We supply drone builders who make their own crop-spraying aircraft. They fit their own rotor drives, nozzles and battery, and want the rest ready built: the airframe of a 20 litre crop-spraying quadcopter, with spray pumping, flight control and wiring.

1. Volume is 1,200 a year. It is a middle-priced product: cost counts, but not ahead of reliability.
2. It carries 20 litres of spray. The complete aircraft takes off at 50 kg; the dry airframe may weigh 15 kg.
3. The drives clamp on a round 40 mm end with 80 mm free. They turn rotors of up to 1,000 mm about these ends, with at least 100 mm between discs. Each rotor pulls up to 245 N and reacts with up to 9 N m. Power and data must reach each drive.
4. The battery is a 14-cell pack, 51.8 V, 172 × 116 × 237 mm high, 7.5 kg. It goes in from above, with its connector facing down at the front and a latch notch 124 mm up its left flank, and must be held at 2 g. The drives take 120 A in hover and 300 A briefly.
5. One person without tools must be able to pack the airframe, less drives, into 1,200 × 600 × 700 mm high.
6. No rotor's support may come loose in flight through a knock or one fastening left undone, and the flight controller must know that the supports are secured.
7. The tank comes out by hand, without tools. Its filling opening is at least 70 mm.
8. Left and right nozzles are fed and metered separately, at 4 litres a minute or more each. Pressure reaches 3.5 bar.
9. A fault in the spray equipment must not cut off the flight controller.
10. It survives a 2 g landing at full mass.
11. It lives with farm chemicals, dust, sun and daily hosing. No wiring hangs outside.
12. The maker machines, turns, cuts, bends, welds and assembles. Its suppliers cast, forge, extrude, mould plastics and rubber, lay up composites, press sheet, coat, and build circuit boards.

---

A 50 kg aircraft hangs on four rotors with 123 N each, so the 245 N peak is twice hover. That peak at the end of a long arm sizes the structure. Rotors of 1,000 mm with 100 mm between them need arm ends at least 1,100 mm apart. I put the front ends 651 mm either side of the middle and the rear ones 674 mm; the closest pair, front to rear, is 1,211 mm apart.

## Four long arms in a 600 mm space

Open, the frame is over 1.3 m wide, so the arms must come off or fold. Removable arms would mean unplugging 75 A contacts in a muddy field every day. Arms that fold down don't fit: they are 642 to 672 mm long and start 372 to 446 mm above the ground. Folded up, they would pass the 700 mm height. So they swing level about upright pins, 131°, until they lie along the body.

The front and rear arms then overlap. Side by side, one pair would stand at least 45 mm further out and add 90 mm to the width, which would pass 600. I set the front pair 74 mm lower instead. The 40 mm tubes pass with 34 mm between them, and the folded width is 539 mm over the latch levers.

The arms are bought carbon tubes, 40 × 36 mm. At the sleeve's mouth the bending stress is 245 N × 592 mm / 2,161 mm³ = 67 MPa, against some 400 MPa for a lengthways lay-up. Aluminium of the same section would weigh 1.67 kg for the four, against 0.96 kg. Each tube sits 70 mm deep in a forged 6061 sleeve, held by a peg and a pinch screw. Forging suits 4,800 sleeves a year, because barrel, knuckle and latch rib come in one blank and only the working faces, bores and slots are machined.

## Keeping an arm open

The rear arm's end is 672 mm from its stop face: 245 N × 0.672 m = 165 N m. The sleeve's face is 55 mm across, so it pivots on its upper edge, and hinge and latch together pull 165 / 0.0275 = 6.0 kN. The hinge pin is 31 mm to one side of the arm's axis and the latch 36 mm to the other, so the latch takes 31/67 of it, 2.8 kN. The knuckle also takes some of the moment on its pin, and I expect nearer 2.3 kN.

A screwed collar could carry that, but half tightened it looks shut. I use a hook lever of hardened 420 stainless, 12.7 mm thick, which drops behind a steel roller. Its face leans 3° past centre, so load draws it shut. Its neck is 6.5 mm deep and 8.75 mm off the line of pull; at 2.8 kN it sees about 310 MPa, and 465 MPa with a notch factor of 1.5 at its throat, against a yield of some 1,300 MPa. An indexing plunger under the lever's tail is the second lock, and an inductive switch looks at the hook's tip.

The hook needs 0.2 mm of play to drop in, which would let the arm knock as rotor torque reverses. A polyurethane spring in the stop face, 48 mm from the pin, takes that up. I estimate about 10 N m from it against the 9 N m reaction. A tenth lost as the polyurethane sets would use that margin up, so its size has to be worked out with set counted, then tested. The arm turns on its pin in flanged bronze bushes.

## A frame with a hole through it

The tank has to lift out, so a central spine or closed deck is in the way. I make a ring of four aluminium box beams, 25.4 × 50.8 × 3.175 mm, with an opening 229 mm wide and 305 mm long. The 6063 beams are sawn and drilled, and the crossbeams get a milled cable slot. Each corner is a 6061 block cut from an extruded section, which carries the hinge and is alike enough above and below to serve all four corners.

Four M6 screws clamp each beam end, and two 8 mm spring pins bear the moment. The crossbeam's pins are 30 mm apart: 245 N × 582 mm / 30 mm = 4.75 kN each. On 8 × 3.175 mm of wall that is 187 MPa; 6063-T6 yields in bearing at about 276 MPa.

The side beams rise 13° rearward to join the two arm levels. The tank's shoulders rest on rubber pads on them, and two nylon guides in the tank's grooves stop it sliding forward. Two spring bolts enter cups in its belt. Their 17 mm stroke lets them withdraw clear of a full tank's bulging wall. The tank is rotationally moulded HDPE, 3 mm thick; at 1,200 a year this hollow shape doesn't justify a blow mould. Neck, outlet and cups are spin-welded in.

Laser-cut 6.35 mm plates under the ring carry the legs, pumps and battery bay. The pack slides between two lattice guides onto a sheet seat, and a third spring bolt enters the notch in its flank. The legs are bent 22.2 mm tubes. A 2 g landing puts 245 N on each leg end. If it lands on the front of the rear foot, 170 mm from the rear bend, that bend sees 245 × 170 / 474 = 88 MPa, and 6061-T6 yields at 240 MPa. One cross tube ties the front pair.

Canopy and rear cover are moulded ASA for sunlight; the housings under them are glass-filled nylon.

## Spray and current

Two bought diaphragm pumps, one for each side, hang under the nose plate. Each is rated at 5 litres a minute and reaches 3.5 bar. Full flow at full pressure would take 29 W of hydraulic power, and each motor gives 0.15 N m × 314 rad/s = 47 W. A 12 mm hose feeds both from the tank through a cock and a dry-break plug, and a two-channel meter follows them.

The battery socket is soldered to a heavy-copper board, potted on the rear crossbeam. From there a 10 AWG pair runs to each drive through beams, hinge and tube. A conduit protects it over the fold, and a loose coil in the tube holds 110 mm of slack, of which folding takes 71 mm. The controller's feed has its own 2 A fuse and converter; the spray side has a 6.3 A fuse, and each pump another. The hub board sits in a sealed well under the nose plate.

## Building it, and what it meets

Each hinge is built on the bench. Beams and blocks are joined on a jig and pinned. Clips, looms and tubes follow, then the power module, plates, pumps, avionics, nose housing, legs, battery bay and covers. The tank drops in after these, and its hose and cap come last. Canopy and rear cover come off with M3 screws for service.

Against the brief:

- **Payload and mass:** 20 litres is met by the tank's shape, whose inside works out at some 22 litres, to be confirmed by filling. I estimate 13 kg dry, and adding up the pieces gives nearer 14; that is too near 15 kg for an estimate to show, so every piece must be weighed. With pack and spray it leaves 50 − 14 − 7.5 − 20 = 8.5 kg for drives and nozzles.
- **Drives:** fit, spacing and wiring are met. The 40 mm ends have far more than 80 mm free, and 1,000 mm discs stay 211 mm apart. The strength sums hold at 245 N, but a load test is due, and standing still under 9 N m is to be tested.
- **Packing:** met, at 1,012 × 539 × 623 mm of the 1,200 × 600 × 700 mm allowed, without tools.
- **Locking:** met for one lock left undone, as a spring or the plunger alone keeps the hook shut. Reporting is met for the hook: the lock switches share the controller's 12 V supply, which either converter can feed, as on the spray side's converter alone they would fail with it. The four take 40 mA through a 0.1 A current limiter, so a short in their leads can't cut off the controller. Reporting is missed for a plunger left drawn. Each plunger needs a switch too, and its place on the arm and its lead's way over the hinge have to be worked out. The hook itself is a single load path. Knocks are to be tested.
- **Tank:** met. It lifts out once two bolts and the hose plug are drawn. The opening is 88 mm, and 77 mm at the strainer's floor; 70 mm is asked. It has no handle; hands go under its shoulders, where setting down a full tank can crush fingers against the beams. It needs moulded grips higher up, and its volume worked out again.
- **Spray:** each side has its own pump and meter channel. The pump ratings meet both figures, but flow at working pressure is to be tested.
- **Faults:** met for shorts, as the separate feeds see to power. But a spray converter that fails high would put the pack's voltage through its diode on the controller; the hub needs a cut-off there. For data, the flow meter has a bus of its own on the controller's second port; on the drives' bus, a short in its data lines would cut them off from the controller.
- **Battery:** it fits with 1 mm of play in the guides. The socket's blades stand 14 to 29 mm ahead of the pack and 216 mm above its floor; the buyer must confirm that its connector comes down there. Holding at 2 g and heating at 300 A are to be tested.
- **Landing:** the leg sum holds; a drop test is due.
- **Environment:** the arms' wiring runs inside while they are open, but its conduit is bare at the hinge when they are folded, and short leads to the pumps and the flow meter are exposed under the nose plate, so that need is missed there. Those leads need a cover that still lets the pumps cool; its shape and its fixing have to be worked out. Whether the conduit may be bare on a packed aircraft is a question for the buyer. Chemicals, sun and hosing are to be tested.
- **Cost:** not costed; the pieces need quotes, and the hardened ones a supplier, as none is listed for that.

Some weak spots stay open. The outlet cock hangs 60 mm above the ground, which is low for stubble; the legs must be longer, for which the packing height leaves 77 mm. The arm pairs have no fuses, and that I can't accept: a chafed wire could start a fire. Each pair needs a fuse on the power board that outlasts the 75 A peak but blows before a short overheats the wire. One that blows too soon stops a rotor and drops the aircraft, so its rating has to be tested with the board hot. There is no stop button; the radio cuts the motors, and pulling the pack isolates everything; the buyer has to say if that will do. The pack alone moves the balance aft by 7.5 × 267 / 50 = 40 mm with a full tank and 67 mm with an empty one, and the gear in the nose recovers only part of that. The whole aircraft's balance has to be worked out, and the pack or gear moved to suit.

The plungers' switches, the arm pairs' fuses, the hub's cut-off, the tank's grips, the longer legs and the cover for the exposed leads aren't in the model that follows yet, and they hold up its release.

design.py (build123d, millimetres) builds the pieces and their assembly, and ends with product, the parts list, where each made piece names the folder of its shop programs. Its other words: bodies: what moves as one, the first standing still; joins: how the copies of a body hold; joints: a tree, each at 0 in the pose drawn; after: joints that move first; holds_by: the pair that keeps a setting, or hand, or load; loose: taken away before the rest moves; stops: copies that meet at the end of a range; springs: their two ends; cables: drawn only; order: each copy with the way it comes from, and how far; show: about six seconds of the product at work; comes_out: pulls right out; slack: loose by nature, but captive; bends: pressed aside as the other moves; carries: the load of its use; yearly: how many are made in a year; spec: the ratings, loads, sizes and flows of such a product; drives: what moves each axis; tools: tool points with their payload. Part 1 of 4:

FILE: design.py
"""Airframe of a 20 litre crop-spraying quadcopter: folding arms, drop-in tank, two pumps, harness. Nose toward -y."""

import functools
from math import atan2, cos, degrees, radians, sin, sqrt, tan

from build123d import *


FRONT, REAR, LEFT, RIGHT = -1, 1, 1, -1  # the two ends and the two sides
SIDES = (LEFT, RIGHT)
CORNERS = [(LEFT, FRONT), (RIGHT, FRONT), (LEFT, REAR), (RIGHT, REAR)]
UP, DOWN, AFT, AHEAD = (0, 0, 1), (0, 0, -1), (0, 1, 0), (0, -1, 0)
PITCH = {3: 0.5, 4: 0.7, 5: 0.8, 6: 1, 8: 1.25}  # ISO threads
CLEAR = {3: 3.4, 4: 4.5, 5: 5.5, 6: 6.6, 8: 9}
DRILL_POINT = tan(radians(20))  # height of a 140 degree point over its radius
DOWEL_TIGHT, BORE_LEAD = 0.02, 0.5  # holes for m6 dowels are reamed this much under size; each reamed bore has a lead-in

# ---- Arms. An arm's own axes: x along it from its stop face, y toward the latch.
ROOT_X, ROOT_Y, ROOT_Z = 167, {FRONT: -188, REAR: 161}, {FRONT: 372, REAR: 446}  # where its axis meets the stop face
SWEEP = 41  # from the cross axis
FOLD = 90 + SWEEP
ROTOR_THRUST = 245  # N at its peak: twice a quarter of 50 kg
TUBE_D, TUBE_BORE, TUBE_LENGTH = 40, 36, {FRONT: 632, REAR: 662}  # the drives' clamps take a 40 mm tube
TUBE_SEAT, PEG_X = 10, 30
SLEEVE_D, SLEEVE_TAPER_X, SLEEVE_LENGTH, SLEEVE_BORE, SLEEVE_WAY = 55, 60, 80, 40.05, 32
SLEEVE_NECK, SLEEVE_BEAD = (50, 73), (53, 76)  # diameter and place: the barrel tapers, and ends in a bead
HINGE_Y, PIN_D, LUG_R, LUG_Z, KNUCKLE_R = -31, 8, 9, 18, 11
PIN_TIGHT = 0.01  # the pin is fast in the lugs and turns only in the bushes, whose bores close a little as they are pressed in
PIN_PLAY, PIN_HEAD_D, PIN_HEAD, PIN_END, CLIP_GROOVE_D, CLIP_GROOVE = 0.03, 12, 2, 3, 6, 0.8  # groove for DIN 6799 size 6
BUSH_D, BUSH_LENGTH, BUSH_FLANGE_D, BUSH_FLANGE, BUSH_TIGHT, BUSH_LEAD = 10, 12, 15, 1, 0.03, 0.4
WEB_Z, PAD_D, PAD_Z, KNUCKLE_Z, KNUCKLE_SPOT_D, KNUCKLE_FLAT_Y, FORGE_DRAFT, MOUTH_LEAD = 16, 20, 17.9, 16.9, 27, -21, 3, 0.8
KNUCKLE_BLEND, FORGE_STOCK = 3.048, 2.5  # the knuckle runs into the stop face in a radius of 0.12 inch
WEB = [(0.5, HINGE_Y - KNUCKLE_R + 0.3), (5, HINGE_Y - KNUCKLE_R + 0.3), (42, -23), (42, -18), (0.5, -18)]
RIB, RIB_Z = [(8, 18), (76, 18), (76, 34), (72, 41), (50, 41), (41, 44), (27, 44), (8, 26)], 13.3
PINCH_LUG, PINCH_LUG_Z = [(46, -18), (46, -24), (57, -41), (73, -41), (76, -35), (76, -18)], 11.5  # the clamp lies opposite the latch, so it can't pinch the lever
PINCH_AT, PINCH_Z, SPOT_D = (65, -34), 10.4, 11
SLIT_W, SLIT_X, SLIT_Y, SAW_D = 1.6, 54, -17, 80
BUFFER_AT, BUFFER, BUFFER_POCKET = (17, -14), (10, 10), (12, 8.7)  # a polyurethane spring keeps the open arm on its hook against the rotor's torque
WAY_EDGE, SLACK_X, SLACK_R, SLACK_PITCH, SLACK_TURNS = 1, 90, 11, 66, 5  # the wires lie coiled in the tube: 110 mm spare, of which the fold takes 71
CONDUIT_D, CONDUIT_END, LOOM_BUSH, LOOM_TIGHT = 14, 88, 11, 0.5  # a corrugated conduit takes them over the fold: it is fast in the block and slides in the arm
PLUG, PLUG_BACK, HOLDER_LENGTH, HOLDER_EDGE = (34, 24, 12), 40, 16, 1  # the drive's plug lies within a finger's reach of the tube's end
HOLDER_TIGHT = 0.7  # on the tube's bore and on the plug

# ---- Latch. It bears 2.3 kN at a rotor's peak thrust. The lever's outline is about its own pivot.
LATCH_Y, LEVER_X, ROLLER_X, LATCH_RANGE, LATCH_FREE = 36, 34, -9, 15, 13.5
LEVER_T, LEVER_FLOOR, LEVER_PIN, LEVER_BORE, LEVER_HUB_R, LEVER_SLOT = 12.7, 28, 5, 5.1, 7, 13.2
ROLLER_D, ROLLER_PIN, ROLLER_PIN_LENGTH, ROLLER_BORE, ROLLER_LENGTH, ROLLER_EDGE = 10, 6, 50, 6.05, 12.6, 0.3
HOOK_PLAY, HOOK_R, HOOK_TIP, HOOK_LAND, HOOK_THROAT, HOOK_LEAN = 0.2, 3.3, -4.5, 4, 5.5, 3  # the face leans past centre, so the load draws the hook shut
HOOK_X = ROLLER_X - ROLLER_D / 2 - LEVER_X - HOOK_PLAY
HOOK_FACE = [(HOOK_X - HOOK_TIP * tan(radians(HOOK_LEAN)), HOOK_TIP), (HOOK_X, 0), (HOOK_X, HOOK_THROAT)]
TAIL_X, TAIL_TOP, TAIL_ROOT = 46, 15, (5.5, -4.3)  # the tail balances the hook, so a knock can't open it
TAIL_END = (TAIL_X, (LEVER_FLOOR - LATCH_Y + TAIL_X * sin(radians(LATCH_RANGE))) / cos(radians(LATCH_RANGE)))  # meets the sleeve when the lever is wide open
LEVER_FOOT = [(x, LEVER_FLOOR - LATCH_Y) for x in (-15, -9)]  # meets the sleeve when the lever is shut, and so sets it to the plunger and the lock switch
LEVER = [TAIL_END, (TAIL_X, TAIL_TOP), (24, TAIL_TOP), (5, 8.5), (-18, 8.5), (-33, 12), (-53, 12), (-59.5, 7.5), (-59.5, 5), (HOOK_FACE[0][0] - HOOK_LAND, HOOK_TIP), *HOOK_FACE,
         (-33, HOOK_THROAT), (-17, -1), *LEVER_FOOT, (-7.5, -1.5), (0, 0), TAIL_ROOT]
SPRING_X, SPRING_POCKET, SPRING_FOOT, SPRING_HEAD = 22, 7, -12, 6.5  # under the tail, in a pocket at each end
SPRING_WIRE, SPRING_D, SPRING_TURNS, SPRING_FREE = 0.8, 6.4, 10, 24  # 11 N shut, 23 N open
PLUNGER_AT, PLUNGER_THREAD, PLUNGER_PITCH, PLUNGER_PIN, PLUNGER_STROKE = (32, -0.7), 6, 0.75, 3, 5  # the second lock: its pin stands under the tail
SENSOR_X, SENSOR, SENSOR_HOLE, SENSOR_GAP = -15.8, (4, 22), 4.1, 0.7  # looks at the hook's tip, and switches only while that is within 0.8 of home
SENSOR_Y = LATCH_Y + HOOK_TIP - SENSOR_GAP

# ---- Hinge block. Its axes: x outward, y toward its own end of the aircraft, from the arm's root.
BLOCK_H, BLOCK_IN_X, BLOCK_CROSS_Y, FLANGE, BLOCK_SIDE_END, BLOCK_CROSS_END = 58, -27, 3.4, 10, -80, -98
BLOCK_LATCH_Y, BLOCK_STOCK, BLOCK_FACE_Y, BLOCK_WAY, BLOCK_SLOT_X = 44, 0.5, -21.5, 24, 8.3
HOOK_SLOT_X, HOOK_SLOT_Y, HOOK_SLOT_R = -28.5, 30.5, 3.3
# At each beam's end four M6 clamp, and two spring pins bear the moment: 3.7 kN each in a side beam, 4.8 kN in a crossbeam, of the 7 kN that its wall takes
SIDE_Y, SIDE_ROW, CROSS_BOLTS_X, CROSS_BOLT_Z, SHEAR_PIN = (-46, -59, -72), 20, (-60, -90), 16, (8, 16)
SHEAR_LEAD = (0.4, 2)  # an ISO 8752 pin's chamfer, across and along: it stands clear of the beam's wall
SIDE_BOLTS_AT, SIDE_PINS_AT = [(SIDE_Y[0], SIDE_ROW), (SIDE_Y[1], 0), (SIDE_Y[1], SIDE_ROW), (SIDE_Y[2], 0)], [(SIDE_Y[0], 0), (SIDE_Y[2], SIDE_ROW)]
PLATE_BOLTS, PLATE_TAP, COVER_BOLT, COVER_TAP = [(-45, 8.4), (-75, 8.4), (-10, -36)], 12, (-21, -2), 9

# ---- Beams: 2 x 1 x 1/8 inch box section
BEAM_W, BEAM_H, BEAM_WALL, BEAM_R = 25.4, 50.8, 3.175, 2
BEAM_X = ROOT_X + BLOCK_IN_X - BEAM_W / 2
BEAM_ENDS = {end: Vector(0, ROOT_Y[end] + end * SIDE_Y[1], ROOT_Z[end] - end * SIDE_ROW / 2) for end in (FRONT, REAR)}
BEAM_RUN = BEAM_ENDS[REAR] - BEAM_ENDS[FRONT]
BEAM_SLOPE, SIDE_BEAM_LENGTH, CROSSBEAM_LENGTH = degrees(atan2(BEAM_RUN.Z, BEAM_RUN.Y)), 289, 230
CABLE_SLOT, POWER_EAR, HEAD_WAY = (70, 28), (63, 14), 11.5

# ---- Clips for the folded arms, about the tube's axis; tank guides and pads
FOLDED_X = ROOT_X - HINGE_Y * (1 + sin(radians(SWEEP)))
CLIP_Y, CLIP_T, CLIP_R, CLIP_WRAP, CLIP_WEB, LINER = {FRONT: -42, REAR: 44}, 22, 28.5, 118, 3, 3.5
CLIP_BACK, CLIP_FOOT, CLIP_FOOT_Z, CLIP_FOOT_Y, CLIP_SCREW = ROOT_X + BLOCK_IN_X - FOLDED_X, 4, (6, 38), 21, (15, 25)
GUIDE_Z, GUIDE_SCREW_Y, GUIDE_FOOT, GUIDE_RIB = 415, 15, (44, 26, 2.5), (12, 22, 11.5)
PAD, PAD_R, PAD_Y = (170, 18, 3), 3, -18

# ---- Spring bolts that lock the tank and the pack. Their own axes: x toward the work, from the middle of the face that is screwed on.
CATCH_D, CATCH_DROP, CATCH_TIP, CATCH_HALF, CATCH_FOOT, CATCH_SCREW = 8, 9, 29, 12, 3.5, 13.5
CATCH_STROKE = CATCH_TIP - CATCH_HALF  # the tip draws right in, clear of a full tank's bulging wall
CATCH_BARREL_D, CATCH_BACK = 13, 17  # houses its spring
TANK_CATCH_Y, PACK_CATCH_AT = -7, (107, 285)
CUP_BORE, CUP_DEPTH, CUP_D, CUP_HOLE, CUP_FLANGE_D, CUP_FLANGE, CUP_FLOOR = 11, 10.5, 16.4, 17, 21, 2, 3  # spin-welded into the tank's belt, it takes a bolt's tip

# ---- Nose and tail plates: left halves
PLATE_T = 6.35
PLATE_TOP = {end: ROOT_Z[end] - BLOCK_H / 2 for end in (FRONT, REAR)}
PLATE_Z = {end: PLATE_TOP[end] - PLATE_T for end in (FRONT, REAR)}
NOSE_PLATE = [(53, -382), (61, -372), (80, -345), (128, -291), (129, -222), (146, -206), (166, -160), (166, -143), (146, -143), (138, -180), (84, -180), (72, -152)]
NOSE_WINDOWS = [(-52, 52, -311, -288), (-22, 22, -266, -224), (44, 92, -260, -220), (-92, -44, -260, -220)]
TAIL_PLATE = [(138, 153), (146, 116), (166, 116), (166, 134), (150, 182), (160, 215), (160, 240), (102, 333)]
PACK, PACK_Y, PACK_PLAY = (172, 116), 263, 1  # the section of a plug-in 14S 22 Ah sprayer pack, which stands 237 high
BAY_X, BAY_Y = PACK[0] / 2 + 2 * PACK_PLAY, (PACK_Y - PACK[1] / 2 - PACK_PLAY, PACK_Y + PACK[1] / 2 + PACK_PLAY)
BAY_BOLTS = [(97, 187), (97, 239)]

# ---- Legs: the corners of the left one's centre line, from front to rear
LEG_D, LEG_WALL, LEG_BEND = 22.225, 1.5, 50  # 7/8 inch tube at its tightest bend
LEG_PATH = [(112, -237, PLATE_Z[FRONT]), (157, -329, 88), (171, -281, LEG_D / 2), (173, -144, LEG_D / 2), (160, -52, 110), (168, 107, 110), (183, 224, LEG_D / 2), (183, 447, LEG_D / 2), (142, 227, PLATE_Z[REAR])]
SOCKET_HEAD_D, SOCKET_D, SOCKET_BORE, SOCKET_HEAD, SOCKET_FLOOR, SOCKET_LENGTH = 28, 26, 22.5, 21, 24, 72
SOCKET_BOLTS, SOCKET_SHIFT, SOCKET_TAP, SOCKET_EDGE = (42, 62), 3, 16, 0.4
LEG_PLUG_D, LEG_PLUG_LENGTH = 19.05, SOCKET_LENGTH - SOCKET_FLOOR  # keeps the bolts from crushing the tube
CROSS_D, CROSS_WALL, CROSS_Z, CROSS_GAP = 19.05, 1.2, 194, 14
TEE_WALL, TEE_LENGTH, TEE_REACH, TEE_BOLT, TEE_SEAT, TEE_GAP = 2.6, 32, 34, 25, 14, 0.2

# ---- Tank. A facet is a point on it, then the bearing (0 left, 90 aft) and the rise of its outward normal; the right side is mirrored.
TANK_WALL, TANK_EDGE, TANK_FLOOR = 3, 8, 138
TANK_SEAT = (0, BEAM_ENDS[FRONT].Y, BEAM_ENDS[FRONT].Z + (BEAM_H / 2 + PAD[2]) / cos(radians(BEAM_SLOPE)), 90, BEAM_SLOPE - 90)
SHOULDER = [TANK_SEAT, (0, 0, 564, 0, 90), (0, -136, 564, -90, 58), (0, -177, 410, -90, 1), (168, -112, 415, -51, 1), (168, -112, 415, 2, 1), (166, -112, 488, -4, 45),
            (166, -112, 486, -38, 38), (161, 86, 460, 56, 1), (0, 130, 460, 90, 1), (0, 92, 564, 90, 50), (148, 90, 522, 50, 40)]
TANK_BODY = [(0, 0, 500, 0, 90), (102, 0, 440, 0, -1), (0, -131, 277, -90, -1), (0, -131, 277, -90, -13), (0, 120, 440, 90, -1), (0, 0, TANK_FLOOR, 0, -90), (0, 25, TANK_FLOOR, 90, -66)]
GROOVE_Y, GROOVE_W, BELT_Z = 13, 15, 277
BELT = [(0, 0, 490, 0, 90), (0, 0, BELT_Z, 0, -90), (108, 0, 440, 0, -1)]
BELT_ENDS = [[(0, -116, 277, -90, -1), (0, GROOVE_Y - GROOVE_W / 2, 440, 90, -1)], [(0, GROOVE_Y + GROOVE_W / 2, 440, -90, -1), (0, 100, 440, 90, -1)]]
RECESS = [(0, 0, 600, 0, 90), (0, -220, 0, -90, 0), (0, -143, 542, 90, -15), (0, -143, 542, 90, -77), (58, -143, 542, 10, -15)]  # no grip: the tank is lifted with a hand under each shoulder
RELIEF = [(0, 0, 420, 0, -90), (0, 0, 479, 0, 90), (135, 0, 479, 180, 2), (0, 77, 479, -90, 2), (0, 160, 0, 90, 0), (220, 0, 0, 0, 0)]  # clears a rear hinge block
NECK_AT, NECK_LEAN, NECK_BOSS_D, FILL_HOLE, WELD_PLAY = (-82, -6, 569), 10, 114, 94, 0.6
NECK_D, NECK_H, NECK_WALL, NECK_FLANGE_D, NECK_FLANGE, NECK_WAY = 108, 35.5, 3.8, 116, 3.5, 88
NECK_PITCH, NECK_THREAD, CAP_THREAD_Z, CAP_RELIEF, RELIEF_PLAY, CAP_TURNS = 3, 15, 22.5, 5, 0.15, 5  # the threads are cut after moulding
CAP_D, CAP_Z, CAP_TOP, CAP_ROOF, CAP_LUG_R, CAP_LUG_Z, CAP_LUG_TURN, CAP_RIBS, VENT_D = 115, 7, 40, 2.5, 64, 44, -20, 12, 10
SEAL_T, CAP_SEAL_T, TETHER_TURN, TETHER_D, TETHER_EYE_R = 2, 3, 195, 4, 63
EYELET_D, EYELET_HOLE, EYELET_T, EYELET_BARREL, VENT_HEAD_D = 30, 19, 1.2, (16, 26), 24  # the tether's eyelet lies loose round the cap's boss, under the vent's head
VENT_BARB, VENT_SLIT, VENT_SEAL, VENT_GROOVE = 0.4, 1.5, (12, 1.5), (12.2, 2.1, 1.2)  # the O-ring's bore and cord; its groove's bore, width and depth
TETHER_Z, TETHER_RISE, TETHER_BOW_R = CAP_TOP + EYELET_T + TETHER_D / 2, 6, 93  # the cord arches over the lugs, and its bow pays out as the cap rises
STRAINER_DEPTH, STRAINER_WALL = 45, 1.6
SPOUT_Y, SPOUT_D, SPOUT_Z, SPOUT_PITCH, SPOUT_HOLE, OUTLET_Z, OUTLET_H = -9, 56, 114, 2, 46, 87, 16
SPOUT_WAY, SPOUT_FLANGE_D, SPOUT_FLANGE, SPOUT_RELIEF, SPOUT_LEAD, OUTLET_RELIEF, LEDGE = 40, 62, 3, 4, 1.3, 4, 0.3 - SEAL_T
SEAL_SEAT, CAP_SEAT_R, OUTLET_SEAT_R = 1.5, 52.1, 26.6  # each seal lies within its thread's core
CAP_SEAL, OUTLET_SEAL = (2 * CAP_SEAT_R + 0.6, NECK_D - 14), (2 * OUTLET_SEAT_R - 0.3, SPOUT_WAY)  # closed-cell foam, squeezed by a third with 70 N, and 50 Shore A, squeezed 15 %
G14_D, G14_PITCH, G14_DRILL, G14_TAP = 13.16, 1.337, 11.8, 10  # G 1/4 pipe thread
SUPPLY_D, ELBOW_Z, ELBOW_SEAT, ELBOW_REACH, COUPLER_REACH = 12, 13, 12, 26, 48  # the supply hose; where it leaves an elbow, and the dry-break plug

# ---- Canopy: left half of the plan, the lower edge (y, z), and the roof as rows of (x, z) from the crown outward
SHELL, DRAFT, CANOPY_BLEND, WELL_D, WELL_BOSS_D, WELL_FLOOR = 2.4, 1.5, 4.5, 6.2, 10.4, 2.5
CANOPY_PLAN = [(60, -398), (92, -359), (151, -313), (153, -236), (204, -165), (90, -180)]
CANOPY_EDGE = [(-420, 341), (-394, 341), (-357, 372), (-311, 387), (-236, 402), (-150, 414)]
CANOPY_ROOF = {
    -150: [(0, 533), (14, 531), (44, 522), (68, 524), (80, 523), (94, 510), (124, 476), (156, 444), (210, 419)],
    -195: [(0, 521), (14, 519), (44, 510), (68, 511), (80, 509), (94, 496), (124, 464), (156, 437), (210, 415)],
    -240: [(0, 502), (13, 500), (43, 492), (67, 491), (79, 488), (93, 474), (123, 444), (156, 424), (210, 404)],
    -285: [(0, 475), (12, 474), (41, 468), (64, 464), (76, 460), (90, 446), (121, 420), (156, 408), (210, 390)],
    -330: [(0, 441), (11, 441), (38, 438), (60, 433), (72, 428), (86, 418), (118, 402), (156, 390), (210, 370)],
    -375: [(0, 398), (10, 398), (35, 397), (55, 394), (67, 391), (81, 386), (115, 374), (156, 360), (210, 340)],
    -420: [(0, 349), (10, 349), (33, 349), (52, 348), (64, 347), (78, 344), (112, 334), (156, 320), (210, 300)],
}
CANOPY_POSTS = {"Short post": (54, -375, PLATE_TOP[FRONT], 40), "Long post": (121, -289, PLATE_TOP[FRONT], 65),
                "Block post": (ROOT_X + COVER_BOLT[0], ROOT_Y[FRONT] - COVER_BOLT[1], ROOT_Z[FRONT] + BLOCK_H / 2, 30)}  # x, y, foot, length

# ---- Nose housing: left half of the plan at its rim and at its foot, and its underside (y, z)
NOSE_WALL, NOSE_LAP, GASKET_T, GASKET_SET, GASKET_R = 2.5, 3, 2, 1.6, 5
WELL_TOP = PLATE_Z[FRONT] - GASKET_SET
NOSE_RIM_Z, NOSE_RIM = 400, [(58, -405), (89, -356), (146, -310), (147, -236)]
NOSE_FOOT_Z, NOSE_FOOT = 285, [(54, -374), (82, -340), (124, -277), (126, -236)]
NOSE_FLOOR = [(-420, 284), (-284, 303), (-270, WELL_TOP), (-228, 354)]
NOSE_CHEEK_Y, NOSE_CHEEK_Z, NOSE_BAY = -272, 361, (42, -371, 318)  # the cheek stays under the latch; the bay takes a camera
HUB_WELL, NOSE_BOLTS, NOSE_DRAIN = (62, -347, -285), [(72, -334), (72, -294)], (55, -359, 3)
WELL_RIB, WELL_RIB_TOP, GASKET_BACK = 2, WELL_TOP - 1, -268  # the well's four upright walls press the gasket, and a rib ties each boss to them

# ---- Rear cover and tail housing, as facets
COVER_Z, COVER_EDGE, COVER_BAY_Y, COLLAR_Z, TAIL_SCREW = ROOT_Z[REAR] + BLOCK_H / 2 + 0.5, 4, 168, 494, (60, 337)
COVER_TOP = (0, 0, 506, 0, 90)
COVER_DECK = [(0, 0, 450, 0, -90), COVER_TOP, (0, 134, 475, -90, 3), (146, 292, 475, -2, 3), (146, 292, 475, 46, 3), (0, 356, 475, 90, 3), (145, 292, 496, -2, 70), (145, 292, 496, 46, 70), (0, 355, 496, 90, 72)]
COVER_WING = [(0, 0, 455, 0, -90), COVER_TOP, (0, 123, 475, -90, 10), (112, 140, 475, -130, 10), (209, 126, 475, 0, 3), (209, 134, 475, SWEEP, 3), (206, 128, 484, 14, 73), (100, 0, 475, 180, 3)]
TAIL = [(0, 0, PLATE_TOP[REAR], 0, -90), (0, 0, 500, 0, 90), (0, 120, 0, -90, 0), (108, 176, 475, -17, -2), (143, 292, 475, 46, -2), (0, 354, 475, 90, -2), (0, 333, 417, 90, -45)]
TAIL_FRONT_Y = 176
NOSE_INSERT, TAIL_INSERT = (4, 8), (3, 6)  # thread and length
LATTICE_X, LATTICE_Y, LATTICE_Z, LATTICE_T, LATTICE_BAR, LATTICE_CELLS, LATTICE_FLANGE = PACK[0] / 2 + PACK_PLAY, (176, 250), 278, 4, 4, (4, 4), (17, 4)
LATTICE_RIB = 3.2  # three ribs stiffen it against a knock
LATTICE_HOLES = [(k * (BAY_BOLTS[1][1] - BAY_BOLTS[0][1]) / 2, y, BAY_BOLTS[0][0] - LATTICE_X) for y in (0, LATTICE_Z - PLATE_Z[REAR] + LATTICE_FLANGE[1]) for k in (1, -1)]
SEAT_T, SEAT, SEAT_WINDOW = 3.04, [(104, 179), (104, 247), (45, 290)], (-66, 66, 196, 236)  # the pack's floor, its left half

# ---- Electrics. A board's own axes: x across the aircraft, z out of its part side.
VOLTS, FULL_VOLTS = 51.8, 58.8  # a 14S pack
BOARD_T, BOARD_R, BOARD_HOLE = 1.6, 3, 3.2
HUB_AT, HUB_SIZE, HUB_HOLES = (0, -315, 312), (112, 54), (52, 22)
HUB_PORTS = {"front signal": (7, 21), "rear signal": (19, 21), "front lock": (30, 21), "rear lock": (40, 21), "pump": (46, 10)}  # mirrored on the right
HUB_FEED, HUB_METER, HUB_LINK = (0, 10), (-13, 10), (24.5, 10)
POWER_SIZE, POWER_HOLES, POWER_GAP, POWER_T = (104, 46), (47, 18), 24, 2
POWER_PADS = {REAR: (10, 5.5), FRONT: (22, 5.5)}  # an arm's socket, on the crossbeam's side: plus above, minus below, mirrored on the right
ROOT_PLUG, ROOT_SOCKET, ROOT_GRIP, ROOT_NOSE = (10, 21), 12, 8, 8  # 22 across its corners, it passes the hinge block's way
BLADES, BLADE_PITCH, BLADE_Y, BLADE_HOLE, WIRE_HOLE = 8, 5.5, 15, 3, 3.5  # the battery socket's pins, a row for each pole
POWER_BOX, POWER_WALL, POWER_EAR_T, RESIN_Z, POWER_PARTS = (112, 54, 37), 2.2, 2.8, 16, (26, 51, -8, 8)  # resin fills the housing to 8 over the board
SOCKET_BODY, SOCKET_SHROUD, SOCKET_TUNNEL, SOCKET_EAR, SOCKET_EAR_T, BLADE_H = (48, 8), (56, 29, 23), (22, 4), 20, 5, 18
TRAY_AT, TRAY_SIZE, TRAY_T, DAMPERS, DAMPER = (0, -341), (100, 50), 1.9, (44, 19), (10, 10)
CONTROLLER, CONTROLLER_HOLES, RECEIVER, RECEIVER_AT, RECEIVER_EARS = (64, 42, 22), (26, 15), (26, 20, 12), (94, -272), 17

# ---- Two diaphragm pumps and the flow meter. Each pump gives 5 litres a minute, reaches 3.5 bar, and draws from 1 m when dry; the tank's floor is 0.14 m below it.
# A pump's own axes: z along its shaft from the head's end, x up.
PUMP_AT, PUMP_HEAD, PUMP_CASE, PUMP_MOTOR, PUMP_RIBS = (6, -186, 304), (-37, 26, 24, 40), (52, 56), (46, 93), 5
PUMP_TOP, PUMP_FEET, PUMP_FOOT_Y = PLATE_Z[FRONT] - PUMP_AT[2], (20, 56), 26
PORT_X, PORT_Z, PORT_REACH, PORT_D = 27, 278, 28, 8  # the inlets face aft, the outlets ahead
METER_AT, METER, METER_HANGERS, METER_SPACER, METER_TAP = (0, -261, PORT_Z), (84, 26), (32, 4), 40, 8
HOSE_D, HOSE_BORE, HOSE_SEAT = 8, 5.5, 2


# ================================================================ Shapes that several pieces are built from
def both(half):
    """A whole outline from its left half."""
    return [*half, *((-x, y) for x, y in reversed(half))]


def inset(outline, by):
    """An anticlockwise outline with each side moved inward."""
    corners, out = [Vector(p) for p in outline], []
    for a, b, c in zip(corners[-1:] + corners, corners, corners[1:] + corners[:1]):
        m, n = (Vector(-way.Y, way.X).normalized() for way in (b - a, c - b))
        out.append(tuple(b + (m + n) * (by / (1 + m.dot(n))))[:2])
    return out


def ring(outline, z, radius=0):
    """An outline at height z, its corners rounded."""
    corners = [(x, y, z) for x, y in outline]
    if not radius:
        return Wire.make_polygon(corners)
    marks = bends([corners[-1], *corners, corners[0]], [radius] * len(corners))[1:-1]
    return Wire([Edge.make_line(a, b) if k % 2 else Edge.make_tangent_arc(a, way, b) for k, ((a, way), (b, _)) in enumerate(zip(marks, marks[1:] + marks[:1]))])


def prism(outline, z0, z1, draft=0, radius=0):
    """An outline that narrows by its draft on the way from z0 to z1."""
    return Solid.make_loft([ring(outline, z0, radius), ring(inset(outline, abs(z1 - z0) * tan(radians(draft))), z1, radius)], ruled=True)


def oblong(x0, x1, y0, y1):
    return [(x0, y0), (x1, y0), (x1, y1), (x0, y1)]


def brick(x0, x1, y0, y1, z0, z1):
    return Solid.make_box(x1 - x0, y1 - y0, z1 - z0, Plane((x0, y0, z0)))


def rod(start, way, d, length, draft=0):
    """A pin or a hole; with draft it narrows along its way."""
    plane = Plane(start, z_dir=way)
    return Solid.make_cone(d / 2, d / 2 - length * tan(radians(draft)), length, plane) if draft else Solid.make_cylinder(d / 2, length, plane)


def post(x, y, d, z0, z1, draft=0):
    return rod((x, y, z0), (0, 0, z1 - z0), d, abs(z1 - z0), draft)


def turned(profile):
    """A solid of revolution about z, from (radius, z)."""
    return Solid.revolve(Face(Wire.make_polygon([(r, 0, z) for r, z in profile])), 360, Axis.Z)


def below(line, lift=0, reach=400):
    """All that lies under a line of (y, z), right across."""
    side = [*((y, z + lift) for y, z in line), (line[-1][0], 0), (line[0][0], 0)]
    return Solid.extrude(Face(Wire.make_polygon([(-reach, y, z) for y, z in side])), (2 * reach, 0, 0))


def facet_plane(facet, side=1, back=0):
    *at, bearing, rise = facet
    normal = Vector(side * cos(radians(rise)) * cos(radians(bearing)), cos(radians(rise)) * sin(radians(bearing)), sin(radians(rise)))
    return Plane(Vector(side * at[0], at[1], at[2]) - normal * back, z_dir=normal)


def faceted(facets, edge, wall=0, sides=(LEFT, RIGHT)):
    """The convex body within these facets, its edges rounded; with a wall, the room inside it."""
    body = brick(-500, 500, -500, 500, 0, 700)
    for facet in facets:
        for side in sides if len(sides) == 1 or facet[0] else sides[:1]:
            body = body.split(facet_plane(facet, side, edge or wall), Keep.BOTTOM)
    return body.offset_3d([], edge - wall) if edge else body


def bends(corners, radii):
    """A line through corners, each rounded: the points where straights and arcs meet, with the heading there."""
    points = [Vector(p) for p in corners]
    ways = [(b - a).normalized() for a, b in zip(points, points[1:])]
    out = [(points[0], ways[0])]
    for corner, come, go, radius in zip(points[1:], ways, ways[1:], radii):
        reach = radius * tan(radians(come.get_angle(go)) / 2)
        out += [(corner - come * reach, come), (corner + go * reach, go)]
    return [*out, (points[-1], ways[-1])]


def swept(marks, d, wall=0):
    """Wire or tube along what bends() gives."""
    edges = [Edge.make_tangent_arc(a, way, b) if k % 2 else Edge.make_line(a, b) for k, ((a, way), (b, _)) in enumerate(zip(marks, marks[1:]))]
    plane = Plane(marks[0][0], z_dir=marks[0][1])
    return Solid.sweep(Face(Wire.make_circle(d / 2, plane), [Wire.make_circle(d / 2 - wall, plane)] if wall else []), Wire(edges))


def drilled(start, way, d, depth):
    """A blind hole with its drill's point."""
    return Plane(start, z_dir=way) * turned([(0, 0), (d / 2, 0), (d / 2, depth), (0, depth + d / 2 * DRILL_POINT)])


def led_in(x, y, d, half):
    """A reamed bore through a piece, with a lead-in at each face."""
    r = d / 2
    return Pos(x, y) * turned([(0, -half), (r + BORE_LEAD, -half), (r, BORE_LEAD - half), (r, half - BORE_LEAD), (r + BORE_LEAD, half), (0, half)])


def tap_drill_depth(depth, pitch):
    return depth + 2.5 * pitch


def tapped(start, way, d, depth, pitch=None):
    """A blind tapped hole, and the tap drill's hole beyond it."""
    pitch = pitch or PITCH[d]
    core, deep = round(d - pitch, 1) / 2, tap_drill_depth(depth, pitch)
    return Plane(start, z_dir=way) * turned([(0, 0), (d / 2, 0), (d / 2, depth), (core, depth), (core, deep), (0, deep + core * DRILL_POINT)])


def four(x, y):
    return [(i * x, j * y) for j in (1, -1) for i in (1, -1)]


def mirrored(points):
    return [(side * x, *rest) for side in SIDES for x, *rest in points]


def seat(at, way):
    """The place of a screw or nut that bears at this point and faces this way."""
    return Location(Plane(at, z_dir=way))


def spot(place, x=0, y=0, z=0):
    return (place * Pos(x, y, z)).position


def heading(place, way=UP):
    return spot(place, *way) - place.position


# ================================================================ Where things stand
ARM = Rot(0, 0, SWEEP)  # an arm's axes in its hinge block's
NECK = Location(NECK_AT, (0, -NECK_LEAN, 0))
POWER = Location(Plane((0, ROOT_Y[REAR] + BLOCK_CROSS_Y, ROOT_Z[REAR]), x_dir=(-1, 0, 0), z_dir=AFT))  # on the rear crossbeam's back
POWER_BOARD = POWER * Pos(0, 0, POWER_GAP)


def corner(side, end):
    """A hinge block is alike above and below, so one piece serves all four corners."""
    return Location(Plane((side * ROOT_X, ROOT_Y[end], ROOT_Z[end]), x_dir=(side, 0, 0), z_dir=(0, 0, side * end)))


def at_corner(side, end, x, y, up=0):
    return Vector(side * (ROOT_X + x), ROOT_Y[end] + end * y, ROOT_Z[end] + up)


def side_beam(side):
    return Location((BEAM_ENDS[FRONT] + BEAM_ENDS[REAR]) / 2 + Vector(side * BEAM_X, 0, 0), (BEAM_SLOPE, 0, 0))


def crossbeam(end):
    return Location((0, ROOT_Y[end] + end * (BLOCK_CROSS_Y - BEAM_W / 2), ROOT_Z[end]), (0, 0, 90 - 90 * end))


def clip(side, end):
    """The front arm's clip hangs from the beam, the rear arm's stands on it."""
    return Location(Plane((side * FOLDED_X, CLIP_Y[end], ROOT_Z[end]), x_dir=(side, 0, 0), z_dir=(0, 0, -end)))


def tank_guide(side):
    return Location(Plane((side * (BEAM_X - BEAM_W / 2), GROOVE_Y, GUIDE_Z), x_dir=(0, -side, 0), z_dir=(-side, 0, 0)))


def leg_path(side):
    return [Vector(side * x, y, z) for x, y, z in LEG_PATH]


def socket(side, end):
    """On the plate's underside: z up the leg, x level."""
    top, knee = leg_path(side)[::-end][:2]
    return Location(Plane(top, x_dir=Vector(UP).cross(top - knee), z_dir=top - knee))


def socket_lean(end):
    return heading(socket(LEFT, end)).get_angle(Vector(UP))


def socket_screw(side, end):
    return (socket(side, end) * Rot(-socket_lean(end), 0, 0) * Pos(0, SOCKET_SHIFT)).position


def tee(side):
    """Where the cross tube meets a front leg: z up the leg, x toward the other one."""
    top, knee = leg_path(side)[:2]
    up = (top - knee).normalized()
    return Location(Plane(knee + up * ((CROSS_Z - knee.Z) / up.Z), x_dir=Vector(-side, 0, 0) + up * (side * up.X), z_dir=up))


def pump_side(side):
    """On the end of a pump's head, z outward."""
    return Location(Plane((side * PUMP_AT[0], *PUMP_AT[1:]), x_dir=UP, z_dir=(side, 0, 0)))


def tank_catch(side):
    return side_beam(side) * Location((0, TANK_CATCH_Y, -BEAM_H / 2), (0, 0, 90 + 90 * side))


def catch_cup(side):
    """On the tank's belt, in line with the bolt, z outward."""
    belt, bolt = facet_plane(BELT[2], side), spot(tank_catch(side), z=-CATCH_DROP)
    return seat(belt.intersect(Axis(bolt, (1, 0, 0))), belt.z_dir)


TEE_ANGLE = 90 - heading(tee(LEFT)).get_angle(Vector(-1, 0, 0))
BRANCH = Vector(cos(radians(TEE_ANGLE)), 0, sin(radians(TEE_ANGLE)))
CROSS_HALF = tee(LEFT).position.X
SIDE_BOLTS, SIDE_PINS = ([(ROOT_Y[end] + end * y, ROOT_Z[end] - end * row) for end in (FRONT, REAR) for y, row in places] for places in (SIDE_BOLTS_AT, SIDE_PINS_AT))
CROSS_BOLTS = [p for x in CROSS_BOLTS_X for p in four(ROOT_X + x, CROSS_BOLT_Z)]
CROSS_PINS = mirrored([(ROOT_X + x, 0) for x in CROSS_BOLTS_X])
CATCHES = [*map(tank_catch, SIDES), Location((*PACK_CATCH_AT, PLATE_Z[REAR]), (0, 0, 180))]  # the third drops into the notch in the pack's flank
CLIP_SCREWS = [(CLIP_Y[end] + k * CLIP_SCREW[0], ROOT_Z[end] - end * CLIP_SCREW[1]) for end in (FRONT, REAR) for k in (1, -1)]
GUIDE_SCREWS = [(GROOVE_Y + k * GUIDE_SCREW_Y, GUIDE_Z) for k in (1, -1)]
PLATE_HOLES = {end: [tuple(at_corner(side, end, x, y))[:2] for side in SIDES for x, y in PLATE_BOLTS] for end in (FRONT, REAR)}
DAMPER_HOLES = [(TRAY_AT[0] + x, TRAY_AT[1] + y) for x, y in four(*DAMPERS)]
RECEIVER_HOLES = [(RECEIVER_AT[0] + k * RECEIVER_EARS, RECEIVER_AT[1]) for k in (1, -1)]
PUMP_HOLES = mirrored([(PUMP_AT[0] + x, PUMP_AT[1] + k * PUMP_FOOT_Y) for x in PUMP_FEET for k in (1, -1)])
METER_HOLES = mirrored([(METER_HANGERS[0], METER_AT[1] + METER_HANGERS[1])])
HUB_SCREWS = [(x, HUB_AT[1] + y) for x, y in four(*HUB_HOLES)]
CANOPY_WELLS = mirrored([(x, y, foot + length) for x, y, foot, length in CANOPY_POSTS.values()])
COVER_WELLS = mirrored([(ROOT_X + COVER_BOLT[0], ROOT_Y[REAR] + COVER_BOLT[1], ROOT_Z[REAR] + BLOCK_H / 2), (*TAIL_SCREW, COVER_Z)])
THIN, THICK, PUMP_LEAD, LEAD_GRIP = 3, 5, 4, 0.85  # cable diameters, and the share of them that a hole in rubber has
HUB_LEADS = [*((side * x, y, PUMP_LEAD if name == "pump" else THIN) for side in SIDES for name, (x, y) in HUB_PORTS.items()), (*HUB_FEED, THICK), (*HUB_METER, THIN), (*HUB_LINK, PUMP_LEAD)]


# ================================================================ Frame
def along_arm(x, y):
    """A point of an arm's axes, in its hinge block's."""
    return tuple(spot(ARM, x, y))[:2]


def block_section():
    """The extruded section, with stock on its stop face."""
    back = BLOCK_CROSS_Y + FLANGE
    heel = (back - BLOCK_LATCH_Y * cos(radians(SWEEP))) / sin(radians(SWEEP))
    with BuildSketch() as section:
        Polygon((BLOCK_IN_X, BLOCK_SIDE_END), (BLOCK_IN_X + FLANGE, BLOCK_SIDE_END), (BLOCK_IN_X + FLANGE, SIDE_Y[0] + 5), along_arm(-8, HINGE_Y - LUG_R), along_arm(0, HINGE_Y - LUG_R),
                along_arm(BLOCK_STOCK, HINGE_Y), along_arm(BLOCK_STOCK, BLOCK_LATCH_Y), along_arm(heel, BLOCK_LATCH_Y), (BLOCK_CROSS_END, back), (BLOCK_CROSS_END, BLOCK_CROSS_Y),
                (BLOCK_IN_X, BLOCK_CROSS_Y), align=None)
        with Locations(along_arm(0, HINGE_Y)):
            Circle(LUG_R)
        fillet([v for v in section.vertices() if v.X < BLOCK_IN_X + FLANGE + 1], 1.5)
    return section.sketch


def flange_holes():
    """Each as its mouth, its way and its diameter: tapped for a screw or plain for a pin, alike above and below."""
    side = [((BLOCK_IN_X, y, z), (1, 0, 0), d) for d, places in ((6, SIDE_BOLTS_AT), (SHEAR_PIN[0], SIDE_PINS_AT)) for y, row in places for z in sorted({row, -row})]
    return side + [((x, BLOCK_CROSS_Y, k * CROSS_BOLT_Z), AFT, 6 if k else SHEAR_PIN[0]) for x in CROSS_BOLTS_X for k in (-1, 0, 1)]


def make_hinge_block():
    half = BLOCK_H / 2
    with BuildPart() as block:
        extrude(block_section(), amount=half, both=True)
        cuts = [brick(0, 5, BLOCK_FACE_Y, 50, -half, half),  # stop face
                rod((1, 0, 0), (-1, 0, 0), BLOCK_WAY, 60), rod((0, 0, 0), (-1, 0, 0), BLOCK_WAY + 2 * WAY_EDGE, WAY_EDGE, 45),  # cable way
                rod((0, *BUFFER_AT), (-1, 0, 0), *BUFFER_POCKET),
                rod((SENSOR_X, 0, 0), AFT, SENSOR_HOLE, LATCH_Y),  # for the lock switch
                led_in(0, HINGE_Y, PIN_D - PIN_TIGHT, half), led_in(ROLLER_X, LATCH_Y, ROLLER_PIN - DOWEL_TIGHT, half),
                Plane.XZ * prism(oblong(HOOK_SLOT_X, 10, -LEVER_SLOT / 2, LEVER_SLOT / 2), -HOOK_SLOT_Y, -60, radius=HOOK_SLOT_R)]
        add([ARM * cut for cut in cuts], mode=Mode.SUBTRACT)
        add(brick(BLOCK_SLOT_X, 40, -60, 0, -LUG_Z, LUG_Z), mode=Mode.SUBTRACT)  # between the lugs
        add([rod(*hole, FLANGE + 1) for hole in flange_holes()], mode=Mode.SUBTRACT)
        for k in (1, -1):
            add([tapped((x, y, k * half), (0, 0, -k), 5, PLATE_TAP) for x, y in PLATE_BOLTS], mode=Mode.SUBTRACT)
            add(tapped((*COVER_BOLT, k * half), (0, 0, -k), 3, COVER_TAP), mode=Mode.SUBTRACT)
    return block.part


def box_section(plane):
    with BuildSketch(plane) as section:
        RectangleRounded(BEAM_W, BEAM_H, BEAM_R)
        Rectangle(BEAM_W - 2 * BEAM_WALL, BEAM_H - 2 * BEAM_WALL, mode=Mode.SUBTRACT)
    return section.sketch


def on_side_beam(points):
    """(y, z) of the aircraft, in a side beam's own axes."""
    return [tuple(spot(side_beam(LEFT).inverse(), 0, y, z))[1:] for y, z in points]


def side_beam_holes(side):
    """Each as its mouth, its way and its diameter. The bolts pass through the inner wall and clamp the outer one."""
    walls = ((side, CLEAR[6], SIDE_BOLTS), (side, SHEAR_PIN[0], SIDE_PINS), (side, 3, CLIP_SCREWS), (-side, HEAD_WAY, SIDE_BOLTS), (-side, 3, GUIDE_SCREWS))
    holes = [((k * BEAM_W / 2, y, z), (-k, 0, 0), d) for k, d, places in walls for y, z in on_side_beam(places)]
    return holes + [((0, TANK_CATCH_Y + k * CATCH_SCREW, -BEAM_H / 2), UP, 4) for k in (1, -1)]


def side_beam_piece(side):
    with BuildPart() as beam:
        extrude(box_section(Plane.XZ), amount=SIDE_BEAM_LENGTH / 2, both=True)
        add([rod(*hole, BEAM_WALL) for hole in side_beam_holes(side)], mode=Mode.SUBTRACT)
    return beam.part


def make_left_beam():
    return side_beam_piece(LEFT)


def make_right_beam():
    return side_beam_piece(RIGHT)


def make_crossbeam():
    with BuildPart() as beam:
        extrude(box_section(Plane.YZ), amount=CROSSBEAM_LENGTH / 2, both=True)
        with BuildSketch(Plane.XZ), Locations(CROSS_BOLTS):
            Circle(HEAD_WAY / 2)
        extrude(amount=BEAM_W, mode=Mode.SUBTRACT)
        with BuildSketch(Plane.XZ):
            SlotOverall(*CABLE_SLOT)
            with Locations(CROSS_BOLTS):
                Circle(CLEAR[6] / 2)
            with Locations(CROSS_PINS):
                Circle(SHEAR_PIN[0] / 2)
            with Locations(four(*POWER_EAR)):
                Circle(3 / 2)
        extrude(amount=-BEAM_W, mode=Mode.SUBTRACT)
        add([post(side * SOCKET_EAR, 0, 4, 0, BEAM_H) for side in SIDES], mode=Mode.SUBTRACT)  # for the battery socket
    return beam.part


def plate_holes(end):
    """The clearance holes and the tapped ones, each as (x, y, d)."""
    holes = [(*p, CLEAR[5]) for p in PLATE_HOLES[end]] + [(*tuple(socket_screw(side, end))[:2], CLEAR[8]) for side in SIDES]
    holes += [(*tuple(at_corner(side, end, *along_arm(ROLLER_X, LATCH_Y)))[:2], CLEAR[3]) for side in SIDES]  # to punch out a roller's dowel
    if end == REAR:
        return holes + [(*p, CLEAR[4]) for p in mirrored(BAY_BOLTS)], [(PACK_CATCH_AT[0], PACK_CATCH_AT[1] + k * CATCH_SCREW, 4) for k in (1, -1)]
    holes += [(*p, CLEAR[4]) for p in mirrored(NOSE_BOLTS) + METER_HOLES + PUMP_HOLES]
    return holes, [(*p, 3) for p in DAMPER_HOLES + RECEIVER_HOLES + mirrored([p[:2] for p in CANOPY_POSTS.values() if p[2] == PLATE_TOP[FRONT]])]


def plate_blank(end):
    outline, windows = (NOSE_PLATE, NOSE_WINDOWS) if end == FRONT else (TAIL_PLATE, [(-BAY_X, BAY_X, *BAY_Y)])
    with BuildSketch() as blank:
        add(Face(ring(both(outline), 0, 5)))
        add([Face(ring(oblong(*window), 0, 5)) for window in windows], mode=Mode.SUBTRACT)
        for x, y, d in plate_holes(end)[0]:
            if d > PLATE_T:
                with Locations((x, y)):
                    Circle(d / 2, mode=Mode.SUBTRACT)
    return blank.sketch


def plate(end):
    holes, taps = plate_holes(end)
    with BuildPart() as part:
        extrude(plate_blank(end), amount=PLATE_T, dir=UP)
        add([post(x, y, d, 0, PLATE_T) for x, y, d in holes + taps if d < PLATE_T], mode=Mode.SUBTRACT)
    return part.part


def make_nose_plate():
    return plate(FRONT)


def make_tail_plate():
    return plate(REAR)


def clip_mouth():
    """The wedge that opens the ring."""
    x, z = 60 * cos(radians(180 - CLIP_WRAP)), 60 * sin(radians(180 - CLIP_WRAP))
    return [(0, 0), (x, -z), (60, 0), (x, z)]


def make_arm_clip():
    seat_r, low, high = TUBE_D / 2 + LINER, *CLIP_FOOT_Z
    stem = [(CLIP_BACK + 2, low + 1), (-46, -2), (-20, -13), (-13, 19), (CLIP_BACK + 2, high - 1)]
    pocket = [(CLIP_BACK + CLIP_FOOT, low + 3), (-45.5, 0.5), (-27.5, -7), (-28.5, 3), (-27, 10), (-21.5, 19), (CLIP_BACK + CLIP_FOOT, high - 4)]
    horn = [(9, 22.5), (18, 24), (18, 27.5), (4, 27.5)]
    with BuildPart() as part:
        for k in (1, -1):
            with BuildPart(mode=Mode.PRIVATE) as half:
                add([post(0, 0, 2 * CLIP_R, 0, k * CLIP_T / 2, 1), prism(stem, 0, k * CLIP_T / 2, 1)])
                add(prism(clip_mouth(), k * CLIP_T / 2, 0, 1), mode=Mode.SUBTRACT)
                add([prism(horn, 0, k * CLIP_T / 2, 1), prism([(x, -z) for x, z in horn[::-1]], 0, k * CLIP_T / 2, 1)])
                add([post(0, 0, 2 * seat_r + 0.2, k * CLIP_T / 2, 0, 0.7), prism(pocket, k * CLIP_T / 2, k * CLIP_WEB / 2, 1, 1)], mode=Mode.SUBTRACT)
                add(prism(oblong(CLIP_BACK, CLIP_BACK + CLIP_FOOT, low, high), 0, k * CLIP_FOOT_Y, 0.5))
                (along, up), r = CLIP_SCREW, CLEAR[3] / 2
                notch = [(up - r, k * (along - r)), (up + r, k * (along - r)), (up + r + 0.3, k * 26), (up - r - 0.3, k * 26)]
                add(Plane.YZ * prism(notch, CLIP_BACK - 1, CLIP_BACK + 6, radius=1.5), mode=Mode.SUBTRACT)
            add(Plane.XZ * half.part)
    return part.part

def make_clip_liner():
    with BuildPart() as liner:
        with BuildSketch(Plane.XZ) as section:
            Circle(TUBE_D / 2 + LINER)
            Circle(TUBE_D / 2, mode=Mode.SUBTRACT)
            Polygon(*clip_mouth(), align=None, mode=Mode.SUBTRACT)
            fillet(section.vertices().filter_by(lambda v: v.X > 0), 1.2)
        extrude(amount=CLIP_T / 2, both=True)
    return liner.part


def guide_rib(wall=0):
    wide, tall, out = GUIDE_RIB
    return prism(inset(both([(wide / 2, -tall / 2), (wide / 2, tall / 2 - 7), (wide / 2 - 3, tall / 2)]), wall), 0, out - wall, 1, 3 - wall)


def make_tank_guide():
    long, high, thick = GUIDE_FOOT
    with BuildPart() as guide:
        add([prism(oblong(-long / 2, long / 2, -high / 2, high / 2), 0, thick, 1, 3), guide_rib()])
        add(guide_rib(2.2), mode=Mode.SUBTRACT)
        with Locations((GUIDE_SCREW_Y, 0), (-GUIDE_SCREW_Y, 0)):
            Hole(CLEAR[3] / 2)
    return guide.part


def make_tank_pad():
    with BuildPart() as pad:
        with BuildSketch():
            RectangleRounded(*PAD[:2], PAD_R)
        extrude(amount=PAD[2])
    return pad.part


# ================================================================ Arms
def sleeve_forging():
    """With stock on the barrel's two ends, which are drafted for the die."""
    r, end, (neck, neck_x), (bead, bead_x) = SLEEVE_D / 2, SLEEVE_LENGTH + FORGE_STOCK, SLEEVE_NECK, SLEEVE_BEAD
    with BuildPart() as forging:
        add(Plane.YZ * turned([(0, -FORGE_STOCK), (r, -FORGE_STOCK), (r, SLEEVE_TAPER_X), (neck / 2, neck_x), (bead / 2, bead_x), (bead / 2, end), (0, end)]))
        extrude(Face(ring(oblong(-FORGE_STOCK, end, -SLEEVE_D, SLEEVE_D), 0)), amount=r + 1, both=True, taper=FORGE_DRAFT, mode=Mode.INTERSECT)
        extrude(Face(ring(WEB, 0)), amount=WEB_Z, both=True, taper=FORGE_DRAFT)
        for k in (1, -1):  # the knuckle and its pad
            add([post(0, HINGE_Y, 2 * KNUCKLE_R, 0, k * WEB_Z, FORGE_DRAFT), post(0, HINGE_Y, PAD_D, k * (WEB_Z - 1), k * PAD_Z, 5)])
        extrude(Face(ring(RIB, 0, 3)), amount=RIB_Z, both=True, taper=FORGE_DRAFT)
        extrude(Face(ring(PINCH_LUG, 0, 3)), amount=PINCH_LUG_Z, both=True, taper=FORGE_DRAFT)
    return forging.part


def make_arm_sleeve():
    with BuildPart() as sleeve:
        add(sleeve_forging())
        add(prism(oblong(-2 * KNUCKLE_R, 0, KNUCKLE_FLAT_Y, SLEEVE_D), -SLEEVE_D, SLEEVE_D, radius=KNUCKLE_BLEND), mode=Mode.SUBTRACT)  # stop face
        add([rod((SLEEVE_LENGTH, 0, 0), (1, 0, 0), SLEEVE_D, 2 * FORGE_STOCK), rod((0, 0, 0), (1, 0, 0), SLEEVE_WAY, SLEEVE_LENGTH)], mode=Mode.SUBTRACT)
        add(rod((0, 0, 0), (1, 0, 0), SLEEVE_WAY + 2 * WAY_EDGE, WAY_EDGE, 45), mode=Mode.SUBTRACT)
        bore = SLEEVE_BORE / 2
        add(Plane.YZ * turned([(0, TUBE_SEAT), (bore, TUBE_SEAT), (bore, SLEEVE_LENGTH - MOUTH_LEAD), (bore + MOUTH_LEAD, SLEEVE_LENGTH), (0, SLEEVE_LENGTH)]), mode=Mode.SUBTRACT)
        for k in (1, -1):  # spot faces
            add([post(0, HINGE_Y, KNUCKLE_SPOT_D, k * KNUCKLE_Z, k * SLEEVE_D / 2), post(*PINCH_AT, SPOT_D, k * PINCH_Z, k * 16)], mode=Mode.SUBTRACT)
        add([led_in(0, HINGE_Y, BUSH_D, KNUCKLE_Z), led_in(LEVER_X, LATCH_Y, LEVER_PIN - DOWEL_TIGHT, RIB_Z), post(*PINCH_AT, CLEAR[5], -20, 20), post(PEG_X, 0, 5, 0, SLEEVE_D)], mode=Mode.SUBTRACT)
        add(brick(0, SLEEVE_LENGTH, LEVER_FLOOR, 50, -LEVER_SLOT / 2, LEVER_SLOT / 2), mode=Mode.SUBTRACT)
        with Locations((LEVER_X, LATCH_Y)):  # both cheeks are tapped, so that the plunger can hang below on every arm
            add([rod((SPRING_X, SPRING_FOOT, 0), AFT, SPRING_POCKET, 10), post(*PLUNGER_AT, PLUNGER_THREAD, -20, 20)], mode=Mode.SUBTRACT)
        add([post(SLIT_X, SLIT_Y - SAW_D / 2, SAW_D, -SLIT_W / 2, SLIT_W / 2), brick(SLIT_X, 90, -50, SLIT_Y, -SLIT_W / 2, SLIT_W / 2)], mode=Mode.SUBTRACT)
    return sleeve.part


def hinge_pin_profile():
    """From the head's top down; the head bears at z = 0."""
    r, groove, end = PIN_D / 2, -BLOCK_H - 0.1, -BLOCK_H - PIN_END
    return [(0, PIN_HEAD), (PIN_HEAD_D / 2, PIN_HEAD), (PIN_HEAD_D / 2, 0), (r, 0), (r, groove), (CLIP_GROOVE_D / 2, groove), (CLIP_GROOVE_D / 2, groove - CLIP_GROOVE), (r, groove - CLIP_GROOVE),
            (r, end + 0.6), (r - 0.6, end), (0, end)]


def make_hinge_pin():
    with BuildPart() as pin:
        add(turned(hinge_pin_profile()))
    return pin.part


def make_hinge_bush():
    r = (BUSH_D + BUSH_TIGHT) / 2
    with BuildPart() as bush:
        add(turned([(0, BUSH_FLANGE), (BUSH_FLANGE_D / 2 - BORE_LEAD, BUSH_FLANGE), (BUSH_FLANGE_D / 2, BUSH_FLANGE - BORE_LEAD), (BUSH_FLANGE_D / 2, 0), (r, 0), (r, BUSH_LEAD - BUSH_LENGTH),
                    (r - BUSH_LEAD, -BUSH_LENGTH), (0, -BUSH_LENGTH)]))
        Hole((PIN_D + PIN_PLAY) / 2)
    return bush.part


def make_latch_roller():
    with BuildPart() as roller:
        Cylinder(ROLLER_D / 2, ROLLER_LENGTH)
        chamfer(roller.edges().filter_by(GeomType.CIRCLE), ROLLER_EDGE)
        Hole(ROLLER_BORE / 2)
    return roller.part


def lever_outline(stock=0):
    """With stock on the hook's face and the foot, as it is cut out."""
    with BuildSketch() as outline:
        Polygon(*((x + stock * ((x, y) in HOOK_FACE), y - stock * ((x, y) in LEVER_FOOT)) for x, y in LEVER), align=None)
        Circle(LEVER_HUB_R)
        fillet(outline.vertices().sort_by_distance((*HOOK_FACE[-1], 0))[0], HOOK_R)
        fillet([v for v in outline.vertices() if v.Y > 7], 1)
    return outline.sketch


def make_latch_lever():
    with BuildPart() as lever:
        extrude(lever_outline(), amount=LEVER_T / 2, both=True)
        add([led_in(0, 0, LEVER_BORE, LEVER_T / 2), rod((SPRING_X, SPRING_HEAD, 0), AHEAD, SPRING_POCKET, 15)], mode=Mode.SUBTRACT)
    return lever.part


def make_latch_spring():
    return flat_ring(SPRING_D, SPRING_D - 2 * SPRING_WIRE, SPRING_HEAD - SPRING_FOOT)


def make_plug_holder():
    with BuildPart() as holder:
        Cylinder((TUBE_BORE + HOLDER_TIGHT) / 2, HOLDER_LENGTH)
        chamfer(holder.edges().filter_by(GeomType.CIRCLE), HOLDER_EDGE)
        x, y = ((size - HOLDER_TIGHT) / 2 for size in PLUG[1:])
        add(prism(oblong(-x, x, -y, y), -HOLDER_LENGTH, HOLDER_LENGTH, radius=3), mode=Mode.SUBTRACT)
    return holder.part


# ================================================================ Landing gear
def leg_marks(side):
    corners = leg_path(side)
    corners[0], corners[-1] = (spot(socket(side, end), z=-SOCKET_FLOOR) for end in (FRONT, REAR))
    return bends(corners, [LEG_BEND] * (len(corners) - 2))


def leg_holes(side):
    """The middle and the direction of each cross hole."""
    holes = [(spot(socket(side, end), z=-down), heading(socket(side, end), (1, 0, 0))) for end in (FRONT, REAR) for down in SOCKET_BOLTS]
    return holes + [(tee(side).position, heading(tee(side), AFT))]


def leg(side):
    with BuildPart() as part:
        add(swept(leg_marks(side), LEG_D, LEG_WALL))
        add([rod(at - way * LEG_D, way, CLEAR[4], 2 * LEG_D) for at, way in leg_holes(side)], mode=Mode.SUBTRACT)
    return part.part


def make_left_leg():
    return leg(LEFT)


def make_right_leg():
    return leg(RIGHT)


def leg_plug_holes():
    return [SOCKET_FLOOR + LEG_PLUG_LENGTH / 2 - down for down in SOCKET_BOLTS]


def make_leg_plug():
    with BuildPart() as plug:
        Cylinder(LEG_PLUG_D / 2, LEG_PLUG_LENGTH)
        add([rod((-LEG_D, 0, z), (1, 0, 0), CLEAR[4], 2 * LEG_D) for z in leg_plug_holes()], mode=Mode.SUBTRACT)
    return plug.part


def leg_socket(end):
    top = Plane(Rot(-socket_lean(end), 0, 0))
    r, bore = SOCKET_D / 2, SOCKET_BORE / 2
    with BuildPart() as part:
        add(turned([(0, 12), (SOCKET_HEAD_D / 2, 12), (SOCKET_HEAD_D / 2, -SOCKET_HEAD), (r, -SOCKET_FLOOR), (r, SOCKET_EDGE - SOCKET_LENGTH), (r - SOCKET_EDGE, -SOCKET_LENGTH),
                    (bore + SOCKET_EDGE, -SOCKET_LENGTH), (bore, SOCKET_EDGE - SOCKET_LENGTH), (bore, -SOCKET_FLOOR), (0, -SOCKET_FLOOR)]))
        split(bisect_by=top, keep=Keep.BOTTOM)
        add(top * tapped((0, SOCKET_SHIFT, 0), DOWN, 8, SOCKET_TAP), mode=Mode.SUBTRACT)
        add([rod((-SOCKET_D, 0, -down), (1, 0, 0), CLEAR[4], 2 * SOCKET_D) for down in SOCKET_BOLTS], mode=Mode.SUBTRACT)
    return part.part


def make_front_socket():
    return leg_socket(FRONT)


def make_rear_socket():
    return leg_socket(REAR)


def make_cross_tube():
    with BuildPart() as tube:
        with BuildSketch(Plane.YZ):
            Circle(CROSS_D / 2)
            Circle(CROSS_D / 2 - CROSS_WALL, mode=Mode.SUBTRACT)
        extrude(amount=CROSS_HALF - CROSS_GAP, both=True)
        with Locations([(side * (CROSS_HALF - TEE_BOLT), 0) for side in SIDES]):
            Hole(CLEAR[4] / 2)
    return tube.part
